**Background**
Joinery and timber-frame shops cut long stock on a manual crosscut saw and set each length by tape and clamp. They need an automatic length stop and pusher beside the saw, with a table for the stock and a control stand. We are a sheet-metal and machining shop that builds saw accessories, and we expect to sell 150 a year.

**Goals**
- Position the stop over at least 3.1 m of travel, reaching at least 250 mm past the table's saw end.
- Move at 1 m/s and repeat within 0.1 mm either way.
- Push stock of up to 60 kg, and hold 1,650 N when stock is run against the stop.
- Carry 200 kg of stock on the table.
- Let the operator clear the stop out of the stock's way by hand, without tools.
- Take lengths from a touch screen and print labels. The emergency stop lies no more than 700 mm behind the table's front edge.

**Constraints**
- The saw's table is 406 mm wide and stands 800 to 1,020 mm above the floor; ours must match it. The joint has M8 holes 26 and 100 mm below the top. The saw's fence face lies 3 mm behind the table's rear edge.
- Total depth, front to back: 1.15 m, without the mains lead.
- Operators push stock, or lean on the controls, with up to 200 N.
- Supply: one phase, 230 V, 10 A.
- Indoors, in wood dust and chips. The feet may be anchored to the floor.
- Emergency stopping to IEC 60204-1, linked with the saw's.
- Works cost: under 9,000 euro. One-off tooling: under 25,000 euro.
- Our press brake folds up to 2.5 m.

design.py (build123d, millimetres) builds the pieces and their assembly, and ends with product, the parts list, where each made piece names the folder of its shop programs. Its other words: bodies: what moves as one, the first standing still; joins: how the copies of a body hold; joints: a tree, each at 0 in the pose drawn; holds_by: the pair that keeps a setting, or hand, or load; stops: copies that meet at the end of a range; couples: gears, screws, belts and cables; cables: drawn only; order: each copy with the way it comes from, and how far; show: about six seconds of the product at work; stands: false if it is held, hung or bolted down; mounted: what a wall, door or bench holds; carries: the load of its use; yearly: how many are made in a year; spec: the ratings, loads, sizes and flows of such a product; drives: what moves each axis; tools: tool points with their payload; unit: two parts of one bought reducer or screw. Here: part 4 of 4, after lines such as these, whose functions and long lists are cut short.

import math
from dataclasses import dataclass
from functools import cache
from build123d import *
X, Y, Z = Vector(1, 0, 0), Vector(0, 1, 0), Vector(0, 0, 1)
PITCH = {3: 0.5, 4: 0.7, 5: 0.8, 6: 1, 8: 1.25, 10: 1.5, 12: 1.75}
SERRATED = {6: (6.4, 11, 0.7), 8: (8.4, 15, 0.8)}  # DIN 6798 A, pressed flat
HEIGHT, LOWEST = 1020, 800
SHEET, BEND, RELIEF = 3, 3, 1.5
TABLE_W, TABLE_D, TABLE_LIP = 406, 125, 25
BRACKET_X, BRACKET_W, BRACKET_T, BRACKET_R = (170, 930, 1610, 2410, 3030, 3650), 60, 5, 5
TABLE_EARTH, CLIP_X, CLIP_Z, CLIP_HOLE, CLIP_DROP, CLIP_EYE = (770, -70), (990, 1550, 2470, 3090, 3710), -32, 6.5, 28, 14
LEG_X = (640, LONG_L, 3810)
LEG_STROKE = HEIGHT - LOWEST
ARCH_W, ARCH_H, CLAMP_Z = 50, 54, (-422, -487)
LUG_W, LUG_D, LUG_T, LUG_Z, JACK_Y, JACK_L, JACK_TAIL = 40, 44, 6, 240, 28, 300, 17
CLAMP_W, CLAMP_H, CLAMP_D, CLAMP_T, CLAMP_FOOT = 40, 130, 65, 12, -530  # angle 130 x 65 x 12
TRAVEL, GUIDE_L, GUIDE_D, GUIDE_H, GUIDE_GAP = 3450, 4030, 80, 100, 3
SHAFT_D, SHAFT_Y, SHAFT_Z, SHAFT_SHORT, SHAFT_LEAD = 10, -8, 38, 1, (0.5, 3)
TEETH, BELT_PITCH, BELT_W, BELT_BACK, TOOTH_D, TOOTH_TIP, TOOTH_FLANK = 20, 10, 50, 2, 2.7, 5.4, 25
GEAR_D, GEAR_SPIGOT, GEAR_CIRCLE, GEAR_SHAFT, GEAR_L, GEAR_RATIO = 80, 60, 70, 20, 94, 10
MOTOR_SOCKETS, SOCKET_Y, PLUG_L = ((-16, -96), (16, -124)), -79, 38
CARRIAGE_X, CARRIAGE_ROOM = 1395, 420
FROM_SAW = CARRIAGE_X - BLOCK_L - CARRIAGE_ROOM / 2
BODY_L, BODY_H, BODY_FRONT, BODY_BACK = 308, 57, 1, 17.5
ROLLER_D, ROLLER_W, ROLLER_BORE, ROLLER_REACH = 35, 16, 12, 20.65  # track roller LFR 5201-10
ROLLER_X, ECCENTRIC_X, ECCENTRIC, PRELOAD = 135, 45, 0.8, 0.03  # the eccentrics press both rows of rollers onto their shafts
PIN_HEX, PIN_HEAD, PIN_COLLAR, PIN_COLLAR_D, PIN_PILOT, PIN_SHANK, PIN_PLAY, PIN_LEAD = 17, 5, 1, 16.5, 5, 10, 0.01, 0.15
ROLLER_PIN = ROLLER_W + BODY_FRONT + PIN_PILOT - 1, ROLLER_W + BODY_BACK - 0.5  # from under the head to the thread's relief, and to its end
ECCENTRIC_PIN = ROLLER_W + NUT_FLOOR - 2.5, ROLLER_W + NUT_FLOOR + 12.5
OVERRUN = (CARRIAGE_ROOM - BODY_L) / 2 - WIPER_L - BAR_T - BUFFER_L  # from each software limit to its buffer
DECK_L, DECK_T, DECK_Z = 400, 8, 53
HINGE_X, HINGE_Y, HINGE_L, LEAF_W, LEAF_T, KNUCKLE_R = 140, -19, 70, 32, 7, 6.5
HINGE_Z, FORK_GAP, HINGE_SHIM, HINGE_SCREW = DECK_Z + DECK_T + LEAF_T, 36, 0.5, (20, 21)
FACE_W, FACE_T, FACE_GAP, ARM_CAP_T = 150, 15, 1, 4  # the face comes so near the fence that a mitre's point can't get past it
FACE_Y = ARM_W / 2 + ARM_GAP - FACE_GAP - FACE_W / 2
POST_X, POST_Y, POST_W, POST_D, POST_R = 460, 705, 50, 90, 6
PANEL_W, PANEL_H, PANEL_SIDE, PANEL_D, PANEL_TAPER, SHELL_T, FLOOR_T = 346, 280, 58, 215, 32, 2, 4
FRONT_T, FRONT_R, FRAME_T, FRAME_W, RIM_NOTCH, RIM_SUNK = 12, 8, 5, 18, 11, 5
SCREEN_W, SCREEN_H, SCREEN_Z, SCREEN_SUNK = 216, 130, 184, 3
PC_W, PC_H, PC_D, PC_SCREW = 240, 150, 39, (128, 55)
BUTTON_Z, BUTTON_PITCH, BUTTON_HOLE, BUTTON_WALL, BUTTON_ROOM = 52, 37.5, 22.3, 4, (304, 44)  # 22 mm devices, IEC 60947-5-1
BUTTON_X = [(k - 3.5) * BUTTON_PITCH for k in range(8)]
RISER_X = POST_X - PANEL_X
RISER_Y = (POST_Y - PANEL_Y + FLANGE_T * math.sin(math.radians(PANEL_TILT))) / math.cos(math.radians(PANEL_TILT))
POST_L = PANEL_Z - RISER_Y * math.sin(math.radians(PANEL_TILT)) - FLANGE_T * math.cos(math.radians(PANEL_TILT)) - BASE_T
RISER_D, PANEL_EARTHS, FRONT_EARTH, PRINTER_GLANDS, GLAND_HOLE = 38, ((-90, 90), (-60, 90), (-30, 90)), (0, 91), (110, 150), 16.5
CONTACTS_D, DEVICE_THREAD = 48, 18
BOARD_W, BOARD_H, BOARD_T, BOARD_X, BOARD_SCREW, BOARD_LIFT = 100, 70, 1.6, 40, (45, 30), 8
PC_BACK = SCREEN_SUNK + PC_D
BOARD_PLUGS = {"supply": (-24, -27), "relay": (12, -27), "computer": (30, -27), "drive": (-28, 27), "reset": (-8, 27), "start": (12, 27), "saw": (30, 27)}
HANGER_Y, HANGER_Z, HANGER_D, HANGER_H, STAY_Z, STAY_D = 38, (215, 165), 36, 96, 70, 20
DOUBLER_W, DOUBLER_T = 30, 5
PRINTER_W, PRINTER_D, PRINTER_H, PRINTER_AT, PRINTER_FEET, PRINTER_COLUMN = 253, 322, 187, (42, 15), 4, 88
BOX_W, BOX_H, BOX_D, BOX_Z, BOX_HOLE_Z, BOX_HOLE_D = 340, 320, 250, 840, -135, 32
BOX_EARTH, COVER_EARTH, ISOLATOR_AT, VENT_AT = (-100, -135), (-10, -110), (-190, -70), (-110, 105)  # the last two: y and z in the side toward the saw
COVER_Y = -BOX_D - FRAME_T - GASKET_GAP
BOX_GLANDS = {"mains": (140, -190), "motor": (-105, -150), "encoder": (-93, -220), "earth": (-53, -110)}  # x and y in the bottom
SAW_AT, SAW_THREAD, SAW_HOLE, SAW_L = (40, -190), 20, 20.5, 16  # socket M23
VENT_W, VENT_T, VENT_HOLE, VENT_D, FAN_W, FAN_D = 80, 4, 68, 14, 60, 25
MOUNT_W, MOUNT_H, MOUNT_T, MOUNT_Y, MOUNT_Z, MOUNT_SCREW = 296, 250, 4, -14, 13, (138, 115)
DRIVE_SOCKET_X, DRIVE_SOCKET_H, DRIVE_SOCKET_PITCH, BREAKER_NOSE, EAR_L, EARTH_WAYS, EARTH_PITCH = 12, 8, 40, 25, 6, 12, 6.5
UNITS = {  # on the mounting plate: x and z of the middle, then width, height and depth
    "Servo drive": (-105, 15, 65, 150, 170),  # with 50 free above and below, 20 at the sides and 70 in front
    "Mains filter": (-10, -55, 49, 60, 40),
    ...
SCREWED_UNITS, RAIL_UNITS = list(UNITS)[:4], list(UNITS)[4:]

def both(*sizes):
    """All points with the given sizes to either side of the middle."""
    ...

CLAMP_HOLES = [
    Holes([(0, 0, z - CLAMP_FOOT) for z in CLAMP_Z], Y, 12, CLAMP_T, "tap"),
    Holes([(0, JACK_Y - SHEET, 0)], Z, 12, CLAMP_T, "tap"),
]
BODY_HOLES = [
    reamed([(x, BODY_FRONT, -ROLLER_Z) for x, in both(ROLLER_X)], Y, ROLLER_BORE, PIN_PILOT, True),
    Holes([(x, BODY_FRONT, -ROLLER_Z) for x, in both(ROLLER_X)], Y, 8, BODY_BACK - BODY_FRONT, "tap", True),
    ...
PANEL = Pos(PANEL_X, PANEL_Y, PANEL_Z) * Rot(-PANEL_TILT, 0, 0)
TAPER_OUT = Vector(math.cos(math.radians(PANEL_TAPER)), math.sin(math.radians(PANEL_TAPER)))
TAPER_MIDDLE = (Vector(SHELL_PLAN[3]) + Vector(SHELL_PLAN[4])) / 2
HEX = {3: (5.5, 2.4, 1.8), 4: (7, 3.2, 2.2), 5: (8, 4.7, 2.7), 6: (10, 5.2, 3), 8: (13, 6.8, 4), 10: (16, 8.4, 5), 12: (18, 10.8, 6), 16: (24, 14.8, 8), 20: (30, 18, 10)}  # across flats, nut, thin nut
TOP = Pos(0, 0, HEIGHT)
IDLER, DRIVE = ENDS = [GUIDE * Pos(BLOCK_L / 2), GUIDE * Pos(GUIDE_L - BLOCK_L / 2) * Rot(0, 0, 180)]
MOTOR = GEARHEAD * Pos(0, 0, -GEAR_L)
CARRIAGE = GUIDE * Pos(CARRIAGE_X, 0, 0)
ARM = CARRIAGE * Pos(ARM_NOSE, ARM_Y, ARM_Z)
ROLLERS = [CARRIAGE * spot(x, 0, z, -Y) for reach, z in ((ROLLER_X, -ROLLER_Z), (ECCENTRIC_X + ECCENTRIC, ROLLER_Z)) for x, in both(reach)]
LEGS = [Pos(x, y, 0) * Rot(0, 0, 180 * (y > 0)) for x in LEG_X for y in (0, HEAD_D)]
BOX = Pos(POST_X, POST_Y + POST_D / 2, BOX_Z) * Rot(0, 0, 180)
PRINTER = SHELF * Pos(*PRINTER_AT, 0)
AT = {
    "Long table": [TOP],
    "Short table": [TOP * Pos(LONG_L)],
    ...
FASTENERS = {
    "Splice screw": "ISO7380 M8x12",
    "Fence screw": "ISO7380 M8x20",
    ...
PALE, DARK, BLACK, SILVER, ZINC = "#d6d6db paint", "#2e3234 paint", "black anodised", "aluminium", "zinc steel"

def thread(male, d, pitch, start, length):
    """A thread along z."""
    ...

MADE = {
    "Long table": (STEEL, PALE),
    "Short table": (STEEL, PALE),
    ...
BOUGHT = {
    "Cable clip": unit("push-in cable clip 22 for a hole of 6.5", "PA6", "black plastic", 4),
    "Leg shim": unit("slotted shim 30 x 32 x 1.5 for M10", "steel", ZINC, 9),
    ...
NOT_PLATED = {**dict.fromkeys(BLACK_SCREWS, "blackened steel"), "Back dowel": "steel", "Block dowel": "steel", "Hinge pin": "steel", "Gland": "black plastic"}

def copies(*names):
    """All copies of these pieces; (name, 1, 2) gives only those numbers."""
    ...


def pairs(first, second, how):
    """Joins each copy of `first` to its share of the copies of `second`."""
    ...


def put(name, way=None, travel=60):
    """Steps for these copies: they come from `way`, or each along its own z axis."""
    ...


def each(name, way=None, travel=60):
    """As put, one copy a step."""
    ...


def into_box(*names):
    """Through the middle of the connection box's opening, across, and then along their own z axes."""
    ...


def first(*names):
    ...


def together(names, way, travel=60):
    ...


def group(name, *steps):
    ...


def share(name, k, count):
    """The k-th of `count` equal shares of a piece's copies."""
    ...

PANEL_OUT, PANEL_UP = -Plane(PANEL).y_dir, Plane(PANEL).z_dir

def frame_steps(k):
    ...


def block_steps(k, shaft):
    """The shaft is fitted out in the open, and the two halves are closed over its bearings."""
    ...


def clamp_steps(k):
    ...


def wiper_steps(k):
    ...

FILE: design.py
def hinge_steps(k):
    mine = lambda name: share(name, k, 2)
    bushes = [step for n, way in ((2 * k + 1, -X), (2 * k + 2, X)) for step in put(("Hinge bush", n), way, 30)]
    return group(
        f"hinge {k + 1}", first(mine("Hinge leaf")), bushes, put(mine("Hinge fork"), Y), put("Hinge shim", Z, 20) if k else [], put(mine("Hinge pin"), X, 80),
    ) + put(f"@hinge {k + 1}", Z)


TABLE_STEPS = [
    first("Long table"), each(("Table rib", 2, 1), -X, 900), each(("Table rib", 3, 4), X, 900),
    group("short table", first("Short table"), put(("Table rib", 5), -X, 700), each(("Table rib", 6, 7), X, 700)), put("@short table", X), put("End table", -X),
    put(("Earth stud", 1), Y), put(("Earth nut", 1)), put("Splice plate"), put("Fence shim", Y), put("Fence plate", Y), put("Splice washer"), put("Splice screw"), put("Fence screw"), put("Fence nut"),
    *(frame_steps(k) for k in range(len(LEG_X))), put("Leg washer"), put("Leg screw"), put("Leg shim", Z, 35), put("Leg nut"),
    put("Guide bracket", Y), put(("Bracket washer", *range(1, 2 * len(BRACKET_X) + 1))), put("Bracket screw"), put("Bracket nut"), put("Cable clip"),
]
CARRIAGE_STEPS = [
    first("Carriage body"), put("Roller shim"), *(together([("Roller hub", k), ("Roller", k)], -Y) for k in (1, 2, 3, 4)), put("Roller pin"), put("Eccentric pin"),
    put("Eccentric washer"), put("Eccentric nut"), wiper_steps(0), wiper_steps(1), put("Wiper screw"), put("Back dowel"),
]
GUIDE_STEPS = [
    first("Guide profile"), [{"put": [copy], "path": [-Z * z, Y * GUIDE_D]} for copy, (z,) in zip(copies("Guide shaft"), both(SHAFT_Z))],
    each(("Guide nut", 3, 2, 1), -X, GUIDE_L / 2), each(("Guide nut", 4, 5, 6), X, GUIDE_L / 2),
    group("carriage", *CARRIAGE_STEPS), put("@carriage", -X, CARRIAGE_X + DECK_L), block_steps(0, "Idler shaft"), block_steps(1, "Drive shaft"), put("Block screw", None, 110),
    # the belt is fed through first, and its ends are screwed into the clamps behind the guide; the clamps are listed before it
    clamp_steps(0), clamp_steps(1), [{"put": ["Belt-1"], "in_place": "threaded"}],
    put("Back plate", Y), put("Back washer"), put("Back screw"), put("Lock washer"), put("Lock screw"), put("Tension screw"),
]
DRIVE_STEPS = [
    put("Coupling key", -X, 20), put("Coupling housing", -Z), put("Housing screw", None, 110), group("coupling", first("Coupling"), put("Coupling screw")), put("@coupling", -Z, 100),
    group(
        "gearmotor", first("Gearhead case", "Gearhead output", "Gearhead input"), put("Gearhead plate", Z), put("Gearhead screw"),
        together(["Motor stator", "Motor rotor"], -Z), put("Motor screw", None, 140), put("Collar screw"),
    ),
    put("@gearmotor", -Z), put("Plate screw"), put("Motor plug", Z, 20),
]
ARM_STEPS = [
    first("Arm"), each(("Arm nut", 1, 2, 3, 4), X, 400), each(("Arm nut", 6, 5, 8, 7), -X, 100), each(("Pad nut", 2, 1), -X, 130), put("Glide pad"), put("Pad screw"),
    put("Stop face", -X), put("Gusset", -Y), put("Gusset washer", None, 15), put("Gusset screw", None, 40), put("Face screw"), put("Face nut", None, 15),
    put("Arm cap"), put("Cap screw"), put("Cover strip"), put("Landing pad"), put("Fold plate"), put("Arm washer"), put("Arm screw"),
]
FRONT_STEPS = [
    first("Front plate"), put("Touch computer", -PANEL_OUT), put("Computer screw"), put("Earth screw"), put("Panel board"), put("Board screw"), put("Stop legend"), put("Reset legend"),
    *(put(name) for name in (("Blanking plug", 1, 2, 3, 4), "Stop button", "Reset button", "USB socket", "Start button", ("Ring nut", 1, 2, 3, 4, 5), "Stop contacts", "Reset contacts", "Start contacts")),
]
MOUNT_STEPS = [first("Mounting plate"), *(put(name) for name in (*SCREWED_UNITS, "Rail", "Unit screw", *RAIL_UNITS))]
STAND_STEPS = [
    first("Floor plate"), put("Post"), put("Head flange"),
    group("box", first("Connection box"), put(("Earth stud", 2), -Y), put("Standoff", -Y), put("Box side"), put("Box frame")), put("@box", Y),
    group("housing", first("Panel floor"), put("Panel shell"), put("Shelf doubler", -X), put("Panel roof"), put("Panel frame"), put(("Earth stud", 4, 5, 6), -PANEL_UP)),
    put("@housing", PANEL_UP), put("Flange screw"), put("Flange nut"), put(("Earth nut", 4, 5, 6)), put("Riser grommet"), put(("Gland", 5, 6)), put(("Gland nut", 5, 6), None, 20),
    put("Shelf block"), put("Shelf stay"), put("Shelf", X), put("Shelf washer", None, 20), put("Shelf screw", None, 70), put("Shelf nut", None, 20),
    put("Panel gasket"), put("Rim washer"), group("front", *FRONT_STEPS), put("@front", PANEL_OUT, 80), put("Rim screw"),
    together([name for name in AT if name.startswith("Printer")], Z),
    put(("Gland", 1, 2, 3, 4)), put("Saw socket"), into_box(("Earth nut", 2), ("Gland nut", 1, 2, 3, 4), "Socket nut"), put("Box grommet"),
    put(("Blanking plug", 5)), put(("Ring nut", 6), None, 25), group("mount", *MOUNT_STEPS), put("@mount", Y, BOX_D + 30), put("Mount screw"), put("Filter fan"), put("Outlet filter", None, 30),
    put("Isolator handle"), put("Isolator", None, 25), put("Box gasket"), put("Cover washer"),
    group("cover", first("Box cover"), put(("Earth stud", 3), Y), put(("Earth nut", 3))), put("@cover", Y, 100), put("Cover screw"),
]
ORDER = [
    *TABLE_STEPS, group("guide", *GUIDE_STEPS), put("@guide", Z), put(("Bracket washer", *range(2 * len(BRACKET_X) + 1, 3 * len(BRACKET_X) + 1)), None, 20), put("Guide screw", None, 30),
    *DRIVE_STEPS, put("Top plate"), put("Top screw"), put("Carriage guard"), put("Guard screw"), group("arm", *ARM_STEPS), put("@arm", -Y),
    hinge_steps(0), hinge_steps(1), put("Fork screw"), put("Leaf screw"), group("stand", *STAND_STEPS), put("@stand", Y, 400),
]


def cable(d, *corners, finish="black rubber"):
    """A cable in straight runs between these (body, point), bent round each corner."""
    ways = [(b - a).normalized() for (_, a), (_, b) in zip(corners, corners[1:])]
    through = [[*corners[0], ways[0]]]
    for (body, point), before, after in zip(corners[1:], ways, ways[1:]):
        reach = 3.2 * d * math.tan(math.radians(before.get_angle(after) / 2))
        through += [[body, point - before * reach, before], [body, point + after * reach, after]]
    return {"d": d, "finish": finish, "through": [*through, [*corners[-1], ways[-1]]]}


def run(frame, *points, body="ground"):
    return [(body, (frame * Pos(*point)).position) for point in points]


def lead(point, way, out):
    """A terminal, and the corner `out` in front of it."""
    return [Vector(point), Vector(point) + way * out] if out else [Vector(point)]


def port(name, way, out=0, aside=(0, 0, 0)):
    """A lead from a unit of the mounting plate, `aside` from the middle of the face that looks this way."""
    x, z, wide, high, deep = UNITS[name]
    return lead(Vector(x + way.X * wide / 2, MOUNT_Y + (way.Y - 1) * deep / 2, z + way.Z * high / 2) + aside, way, out)


def front(name, y, x=0, z=0):
    """A lead from the front of such a unit, out to the depth y."""
    (point,) = port(name, -Y, 0, (x, 0, z))
    return lead(point, -Y, point.Y - y)


def drive_socket(k, y, z=0):
    """Its sockets from below: encoder, control, safety."""
    (point,) = port("Servo drive", -Y, 0, (DRIVE_SOCKET_X, -DRIVE_SOCKET_H, k * DRIVE_SOCKET_PITCH + z))
    return lead(point, -Y, point.Y - y)


def earth_way(k, y):
    return front("Earth bar", y, 0, (k - (EARTH_WAYS - 1) / 2) * EARTH_PITCH)


def saw_pin(x, y, z):
    """A lead from the back of the saw's socket, up to the height z."""
    return lead((SAW_AT[0] + x, SAW_AT[1] + y, SAW_L - BOX_H / 2), Z, z - SAW_L + BOX_H / 2)


def board_plug(name, out=0):
    x, y = BOARD_PLUGS[name]
    return lead((BOARD_X + x, PC_BACK + BOARD_LIFT + BOARD_T, SCREEN_Z - y), Y, out)


def button(k, out, deep=BUTTON_WALL + CONTACTS_D):
    return lead((BUTTON_X[k], deep, BUTTON_Z), Y, out)


def panel_earth(k, out):
    return lead((*PANEL_EARTHS[k], STUD_L), Z, out)


def wire(d, start, end, *corners, frame=BOX, finish="grey plastic"):
    return cable(d, *run(frame, *start, *corners, *end[::-1]), finish=finish)


def riser(lane, start, z):
    """From a lead in the box up the post to this height in the panel; the lanes lie round the middle one."""
    across, up, _ = X.rotate(Axis.Z, 60 * lane) * LANE * (lane > 0)
    hole, y = BOX_HOLE_Z + up, POST_D / 2 - up
    return run(BOX, *start, (across, start[-1].Y, hole), (across, y, hole), (across, y, POST_L - BOX_Z - 20)) + run(PANEL, (RISER_X - across, RISER_Y + up, z))


def panel_cable(d, lane, start, end, finish="grey plastic"):
    return cable(d, *riser(lane, start, end[-1].Z), *run(PANEL, *end[::-1]), finish=finish)


def table_cable(d, start, gland, end, finish):
    """From under the table in a loop that hangs below its lowest setting, and up through a gland of the box."""
    x, y = start[-1][:2]
    below = LOOP_BOTTOM - BOX_Z
    return cable(d, *run(TOP, *start, (x, y, LOOP_Z), body="table"), *run(Pos(), (x, y, LOOP_BOTTOM)), *run(BOX, (*BOX_GLANDS[gland], below), *end[::-1]), finish=finish)


def from_motor(k):
    """From socket k of the motor through the table's clips."""
    (x, top), eye, clip_y = MOTOR_SOCKETS[k], CLIP_Z - CLIP_DROP + LANE_DROP * (k - 0.5), TABLE_W - SHEET - CLIP_EYE
    socket = (MOTOR * Pos(x, SOCKET_Y, top + 20 + PLUG_L)).position - Z * HEIGHT
    clips = [(LEG_X[2] + 40, socket.Y, eye), (CLIP_X[-1] + 40, clip_y, eye), (CLIP_X[0] - 60, clip_y, eye)]
    return [socket, (socket.X, socket.Y, eye), *clips, (CLIP_X[0] - 160 - 30 * k, LOOP_Y, eye)]


def printer_cable(d, k, start):
    """From inside the panel through its gland k, and round the shelf's wall to the printer's back."""
    gland, x, z = TAPER_MIDDLE + Z * PRINTER_GLANDS[k], 70 + 40 * k, 55 + 25 * k
    return cable(d, *start, *run(PANEL, gland - TAPER_OUT * 35, gland + TAPER_OUT * 55), *run(PRINTER, (-75, PRINTER_D + 50, z), (x, PRINTER_D + 50, z), (x, PRINTER_D, z)))


EARTH_WIRE, LANE, LANE_DROP, LOOP_Y, LOOP_Z, LOOP_BOTTOM, STUD_L = "#9fbf2a plastic", 7, 9, 350, -190, 500, 16
SHELF_EARTH = Vector(PANEL_W / 2 - SHELL_T - DOUBLER_T - SERRATED[6][2] - HEX[6][1], HANGER_Y, HANGER_Z[1])  # on the nut of the middle screw
MAINS_IN, ON_FLOOR = Vector(*BOX_GLANDS["mains"], ISOLATOR_AT[1] - 20), 5 - BOX_Z
ISOLATOR_BACK = Vector(BOX_W / 2 - SHELL_T - 46, *ISOLATOR_AT)
# Rails. 230 V, 10 A: mains lead, isolator, breaker, terminals. From these the printer (0.5 A) and the filter, which feeds the servo drive (4 A) and the power supply (0.5 A).
# 24 V, 2.5 A: power supply to the fan (0.1 A) and, up the post, the board's fuse; from the board the touch computer (0.7 A), the safety relay (0.2 A) and the lamps.
# Motor: the drive's output, 4.2 A rated and 13 A peak, by a screened 4 x 1.5 mm2. Encoder: the drive's 5 V feedback port, by a screened 3 x 2 x 0.25.
# Emergency stop, category 1: the panel's button and the saw's lie in series in both channels of the safety relay. One contact at once makes the drive brake
#   at its limit of 6 N m (10 mm from full speed), two at once open the saw's stop circuit, and the two delayed ones then open safe torque off. Reset and start: inputs of the board.
# Saw socket: those stop contacts both ways; the saw's two "blade parked" contacts, without which the drive holds the axis in safe operating stop; and the release relay,
#   which the drive closes only while the face stands in position and short of the cut line, and without which the saw makes no stroke. The board only reads the saw's state.
# The axis is level and has no holding brake; if the mains fails, the drive's dynamic brake shorts the windings, and each buffer takes twice the 15 J of full speed.
# The fan blows filtered air in under the drive, and out beside the resistor on the other side.
# Earth bar, one conductor a way: mains lead, box, cover, table, panel, drive with motor, and the earth cores of filter, supply, printer and saw socket; two ways are spare.
#   Panel, front plate and shelf have a stud each; serrated washers bond the other table sections, and the shelf to its screws.
# The wires to the front plate and the cover have slack, so that these can be lifted off.
CABLES = [
    cable(10, *run(BOX, MAINS_IN, (MAINS_IN.X, MAINS_IN.Y, ON_FLOOR), (MAINS_IN.X, MAINS_IN.Y - 150, ON_FLOOR))),  # mains lead, 3 x 2.5 mm2
    wire(5, lead(ISOLATOR_BACK - Z * 15, -X, 17), port("Breaker", -Y, 0, (0, BREAKER_NOSE, -30))),
    wire(4, port("Breaker", Z, 15), port("Terminal block", Z, 30)),
    wire(4, port("Terminal block", -Z, 22), port("Mains filter", -Z, 19.5)),
    wire(4, front("Mains filter", -100, -12, -23), port("Servo drive", -Z, 18, (17, -1, 0))),
    wire(3.5, port("Mains filter", Z, 0, (-18, -6, 0)), port("Power supply", -Z, 0, (0, 24, 0))),
    wire(3.5, port("Servo drive", Z, 50, (20, 40, 0)), port("Braking resistor", Z, 20.5, (10, 0, 0))),
    wire(3.5, port("Power supply", -Z, 147, (-12, -21, 0)), lead((VENT_D + FAN_D - BOX_W / 2, VENT_AT[0] + 25, -VENT_AT[1] - 25), X, 0)),  # fan
    table_cable(9, from_motor(0), "motor", port("Servo drive", -Z, 0, (0, -51, 0)), "#e07b1c plastic"),
    table_cable(7, from_motor(1), "encoder", drive_socket(-1, BOX_GLANDS["encoder"][1]), "black rubber"),
    wire(4, front("Safety relay", -212, -12, 20), drive_socket(1, -212, 8)),  # brake, then safe torque off
    wire(3.5, front("Release relay", -222, 0, 20), drive_socket(0, -222, 8)),  # in position
    wire(5, saw_pin(-4, 4, 62), front("Safety relay", -128, 16)),  # both stop circuits
    wire(3.5, saw_pin(4, 4, -100), front("Release relay", -186, 0, -20)),  # release to the saw
    wire(4, saw_pin(-4, -4, -100), drive_socket(1, -234, -8)),  # blade parked
    panel_cable(3.5, 3, saw_pin(4, -4, -115), board_plug("saw", 55)),
    panel_cable(3.5, 2, front("Power supply", -135, 0, -32), board_plug("supply", 70)),
    panel_cable(3.5, 1, front("Safety relay", -146, -10, -38), board_plug("relay", 60)),
    panel_cable(3.5, 6, drive_socket(0, -208, -8), board_plug("drive", 55)),
    panel_cable(4, 5, front("Safety relay", -156, 4, -38), button(0, 48)),  # stop button
    wire(3.5, board_plug("computer", 18), lead((105, PC_BACK, SCREEN_Z + 27), Y, 28), frame=PANEL),
    wire(3.5, board_plug("reset", 22), button(4, 22), frame=PANEL),
    wire(3.5, board_plug("start", 22), button(7, 22), frame=PANEL),
    wire(4, button(5, 16, DEVICE_THREAD), [(BUTTON_X[5], DEVICE_THREAD + 16, SCREEN_Z - PC_H / 2)], frame=PANEL),  # USB socket to computer
    printer_cable(6, 0, riser(0, front("Terminal block", -100, 0, -15), 40)),  # mains
    printer_cable(5, 1, run(PANEL, *lead((110, PC_BACK, 125), Y, 20), (110, PC_BACK + 20, 190), TAPER_MIDDLE - TAPER_OUT * 35 + Z * 190)),  # USB
    wire(3, lead((BOX_EARTH[0], -STUD_L, BOX_EARTH[1]), -Y, 26), earth_way(0, -42), finish=EARTH_WIRE),
    panel_cable(3, 4, earth_way(1, -66), panel_earth(2, 14), EARTH_WIRE),
    table_cable(5, [(TABLE_EARTH[0], y, TABLE_EARTH[1]) for y in (TABLE_W - STUD_L, LOOP_Y)], "earth", earth_way(3, BOX_GLANDS["earth"][1]), EARTH_WIRE),
    wire(3, lead((COVER_EARTH[0], COVER_Y - SHEET + STUD_L, COVER_EARTH[1]), Y, 14), earth_way(5, -175), (-60, -229, -135), (-70, -200, -110), finish=EARTH_WIRE),
    wire(3, lead(ISOLATOR_BACK + (0, 14, 14), -X, 40), earth_way(7, -166), finish=EARTH_WIRE),  # the mains lead's earth core
    wire(3, port("Servo drive", X, 19.5, (0, 39, -34.25)), earth_way(11, -26), finish=EARTH_WIRE),
    wire(3, lead((FRONT_EARTH[0], FRONT_T + 2.2, FRONT_EARTH[1]), Y, 25.8), panel_earth(0, 75), (PANEL_EARTHS[0][0], 40, FRONT_EARTH[1]), frame=PANEL, finish=EARTH_WIRE),
    wire(3, lead(SHELF_EARTH, -X, 12), panel_earth(1, 24), (148, 84, SHELF_EARTH.Z), (148, 84, 40), frame=PANEL, finish=EARTH_WIRE),
]

PULLEY_LEAD = TEETH * BELT_PITCH  # mm a turn
MOTOR_RATED, MOTOR_PEAK, MOTOR_RPM, EFFICIENCY = 2.4, 7.2, 3000, 0.92
THRUST = GEAR_RATIO * EFFICIENCY * 2000 * math.pi / PULLEY_LEAD  # N for each N m of the motor
FACE_CENTRE = (ARM * Pos(-FACE_T, FACE_Y, 0)).position
BUFFERS = -FROM_SAW - OVERRUN, TRAVEL - FROM_SAW + OVERRUN
JACKS = range(1, len(LEGS) + 1)
THREADS = {
    "Leg clamp": [thread(False, 12, PITCH[12], CLAMP_HOLES[1].at[0], CLAMP_T)],
    "Roller pin": [thread(True, 8, PITCH[8], (0, 0, -ROLLER_PIN[0] - 2), ROLLER_PIN[0] + 2 - ROLLER_PIN[1])],
    "Eccentric pin": [thread(True, 8, PITCH[8], (-ECCENTRIC, 0, -ECCENTRIC_PIN[0] - 2), ECCENTRIC_PIN[0] + 2 - ECCENTRIC_PIN[1])],
    "Carriage body": [{"male": False, "d": 8, "pitch": PITCH[8], "from": (x, y + PIN_PILOT, z), "to": (x, BODY_BACK, z)} for x, y, z in BODY_HOLES[1].at],
}
MORE = {"Guide profile": {"set": True}, **{name: {"threads": threads} for name, threads in THREADS.items()}}


def spinning(k, shaft):
    return copies(shaft, *(share(name, k, 2) for name in ("Pulley", "Pulley key", "Pulley flange", "Pulley spacer", "Bearing inner ring")))


BODIES = {
    "ground": copies("Lower leg", "Jack lug", "Brace", "Brace bolt", "Brace washer", "Brace shim", "Brace nut"),  # with the stand
    "carriage": copies(
        "Carriage body", "Roller shim", "Roller hub", "Roller pin", "Eccentric pin", "Eccentric washer", "Eccentric nut", "Wiper", "Wiper screw", "Felt spring", "Felt plug", "Belt slider",
        "Belt clamp", "Cheek screw", "Tension screw", "Lock washer", "Lock screw", "Back plate", "Back dowel", "Back washer", "Back screw",
        "Top plate", "Top screw", "Carriage guard", "Guard screw", "Hinge fork", "Hinge pin", "Hinge shim", "Fork screw",
    ),
    "arm": copies(
        "Fold plate", "Hinge leaf", "Hinge bush", "Leaf screw", "Arm", "Arm washer", "Arm screw", "Arm nut", "Gusset", "Gusset washer", "Gusset screw", "Stop face", "Face screw", "Face nut",
        "Arm cap", "Cap screw", "Cover strip", "Glide pad", "Pad nut", "Pad screw", "Landing pad",
    ),
    "idler pulley": spinning(0, "Idler shaft"),
    "drive pulley": spinning(1, "Drive shaft") + copies("Coupling key", "Coupling", "Coupling screw", "Gearhead output"),
    "rotor": copies("Motor rotor", "Gearhead input", "Collar screw"),
    **{f"roller {k}": [f"Roller-{k}"] for k in (1, 2, 3, 4)},
    **{f"jack {k}": copies(("Jack screw", k), ("Jack lock nut", k), share("Jack nut", k - 1, len(LEGS))) for k in JACKS},
}
BESIDE_STAND = copies(*list(AT)[: list(AT).index("Floor plate")], ("Earth stud", 1), ("Earth nut", 1))
BODIES["table"] = [copy for copy in BESIDE_STAND if not any(copy in body for body in BODIES.values())]

product = {
    "name": "Automatic length stop and pusher",
    "yearly": 150,
    "pieces": {
        **{name: {"folder": name.lower().replace(" ", "_"), "material": material, "finish": finish, **MORE.get(name, {})} for name, (material, finish) in MADE.items()},
        **{name: {"bought": kind, "finish": NOT_PLATED.get(name, ZINC)} for name, kind in FASTENERS.items()},
        **BOUGHT,
    },
    "bodies": BODIES,
    "joins": [  # the screws of the drive, carriage and arm go in with a medium threadlocker, which is not listed
        *pairs(("Table rib", 1, 2, 3, 4), "Long table", "weld"), *pairs(("Table rib", 5, 6, 7), "Short table", "weld"), *pairs("Jack lug", "Lower leg", "weld"),  # MAG stitch welds
        ["Post-1", "Floor plate-1", "weld"], ["Head flange-1", "Post-1", "weld"],
        *([part, "Panel shell-1", "weld"] for part in copies("Panel floor", "Panel roof", "Panel frame", "Shelf doubler")),  # TIG
        *([part, "Connection box-1", "weld"] for part in copies("Box side", "Box frame", "Post")),
        *pairs("Guide shaft", "Guide profile", "crimp"),  # they are laid in, and the seats' lips rolled onto them
        *pairs("Block dowel", "End block", "press"), *pairs("Bearing cap", ("End block", 1, 2, 3), "snap"),
        *([part, shaft, "press"] for k, shaft in enumerate(copies("Idler shaft", "Drive shaft")) for part in copies(share("Bearing inner ring", k, 2), share("Pulley", k, 2))),
        ["Coupling-1", "Drive shaft-1", "clamp"], ["Coupling-1", "Gearhead output-1", "clamp"], ["Gearhead input-1", "Motor rotor-1", "clamp"],
        *pairs("Back dowel", "Carriage body", "press"), *pairs("Hinge bush", "Hinge leaf", "press"), *pairs("Hinge pin", "Hinge fork", "press"), ["Cover strip-1", "Arm-1", "glue"],
        *pairs("Landing pad", "Arm", "glue"), *pairs(("Cable clip", 1, 2), "Long table", "snap"), *pairs(("Cable clip", 3, 4, 5), "Short table", "snap"),
        *pairs("Standoff", "Connection box", "press"),  # self-clinching, as are the earth studs
        *([stud, wall, "press"] for stud, wall in zip(copies("Earth stud"), copies("Long table", "Connection box", "Box cover", *["Panel floor"] * len(PANEL_EARTHS)))),
        ["Outlet filter-1", "Box side-1", "snap"], ["Filter fan-1", "Box side-2", "snap"],
        *([part, f"Rail-{k}", "snap"] for part, k in zip(copies(*RAIL_UNITS), (1, 1, 1, 2, 2))),
        ["Printer body-1", "Shelf-1", "rests"],
    ],
    "joints": [
        {"name": "height", "type": "slide", "on": "ground", "moves": "table", "at": (LEG_X[1], TABLE_W / 2, HEIGHT + CLAMP_Z[0]), "axis": Z, "range": [-LEG_STROKE, 0], "holds_by": ["Leg clamp-1", "Lower leg-1"]},
        {"name": "travel", "type": "slide", "on": "table", "moves": "carriage", "at": CARRIAGE.position, "axis": X, "range": BUFFERS},
        # the arm folds once its nose is back behind the fence plate, and not in the travel's last 500 toward the saw; the range can't say so
        {"name": "fold", "type": "hinge", "on": "carriage", "moves": "arm", "at": (CARRIAGE * Pos(0, HINGE_Y, HINGE_Z)).position, "axis": -X, "range": [0, 180]},
        {"name": "drive pulley", "type": "hinge", "on": "table", "moves": "drive pulley", "at": DRIVE.position, "axis": -Z},
        {"name": "idler pulley", "type": "hinge", "on": "table", "moves": "idler pulley", "at": IDLER.position, "axis": -Z},
        {"name": "rotor", "type": "hinge", "on": "table", "moves": "rotor", "at": MOTOR.position, "axis": -Z},
        *({"name": f"roller {k}", "type": "hinge", "on": "carriage", "moves": f"roller {k}", "at": (roller * Pos(0, 0, ROLLER_W / 2)).position, "axis": Y} for k, roller in enumerate(ROLLERS, 1)),
        *({"name": f"jack {k}", "type": "hinge", "on": "ground", "moves": f"jack {k}", "at": (leg * Pos(0, JACK_Y, LUG_Z)).position, "axis": -Z} for k, leg in zip(JACKS, LEGS)),
    ],
    "stops": [
        {"joint": "travel", "at": BUFFERS[0], "between": ["Wiper-1", "Buffer-1"]},
        {"joint": "travel", "at": BUFFERS[1], "between": ["Wiper-2", "Buffer-2"]},
        {"joint": "fold", "at": 0, "between": ["Landing pad-1", "Guide profile-1"]},
        {"joint": "fold", "at": 180, "between": ["Hinge leaf-1", "Hinge fork-1"]},
        {"joint": "height", "at": 0, "between": ["Clamp bolt-1", "Lower leg-1"]},
        {"joint": "height", "at": -LEG_STROKE, "between": ["Clamp bolt-2", "Lower leg-1"]},
    ],
    "couples": [
        {"follows": "drive pulley", "drive": "travel", "ratio": 360 / PULLEY_LEAD, "between": ["Pulley-2", "Belt slider-2"], "belt": "Belt-1"},
        {"follows": "idler pulley", "drive": "drive pulley", "between": ["Pulley-1", "Pulley-2"], "belt": "Belt-1"},
        {"follows": "rotor", "drive": "drive pulley", "ratio": GEAR_RATIO, "between": ["Gearhead input-1", "Gearhead output-1"], "unit": True},
        *({"follows": f"roller {k}", "drive": "travel", "between": [f"Roller-{k}", f"Guide shaft-{(k + 1) // 2}"], "friction": True} for k in (1, 2, 3, 4)),
        *({"follows": f"jack {k}", "drive": "height", "ratio": 360 / PITCH[12], "between": [f"Jack screw-{k}", f"Leg clamp-{k}"]} for k in JACKS),
    ],
    "drives": [{"joint": "travel", "by": ["Motor stator-1", "Motor rotor-1"], "rated": round(MOTOR_RATED * THRUST, -1), "peak": round(MOTOR_PEAK * THRUST, -1), "speed": MOTOR_RPM / GEAR_RATIO / 60 * PULLEY_LEAD, "brake": False}],
    "tools": [{"on": "Stop face-1", "at": FACE_CENTRE, "payload_kg": 60}],  # stock that it pushes and doesn't carry, as the table bears its weight
    "cables": CABLES,
    "order": [step for steps in ORDER for step in steps],  # all welding and coating is done before anything is fitted, though it is listed with each group
    "show": [
        {"move": {"travel": TRAVEL - FROM_SAW}, "seconds": 2.4},
        {"move": {"travel": 1200}, "seconds": 1.2},
        {"move": {"travel": -FROM_SAW}, "seconds": 2.4},
        {"move": {"travel": 0}, "seconds": 1.2},
        {"move": {"fold": 180}, "seconds": 0.8},
        {"move": {"fold": 0}, "seconds": 0.8},
    ],
    "carries": [{"on": copies("Long table", "Short table"), "newtons": 2000}],
    "stands": False,
    "mounted": copies("Floor plate", "Lower leg"),  # they must be anchored to the floor; the anchors come with the site and are left out
    "spec": {
        "grams": 216000,
        "volts": 230,
        "watts": 1000,
        "loads": [{"on": "Stop face-1", "newtons": round(MOTOR_PEAK * THRUST, -1), "way": X, "at": FACE_CENTRE}],
    },
}
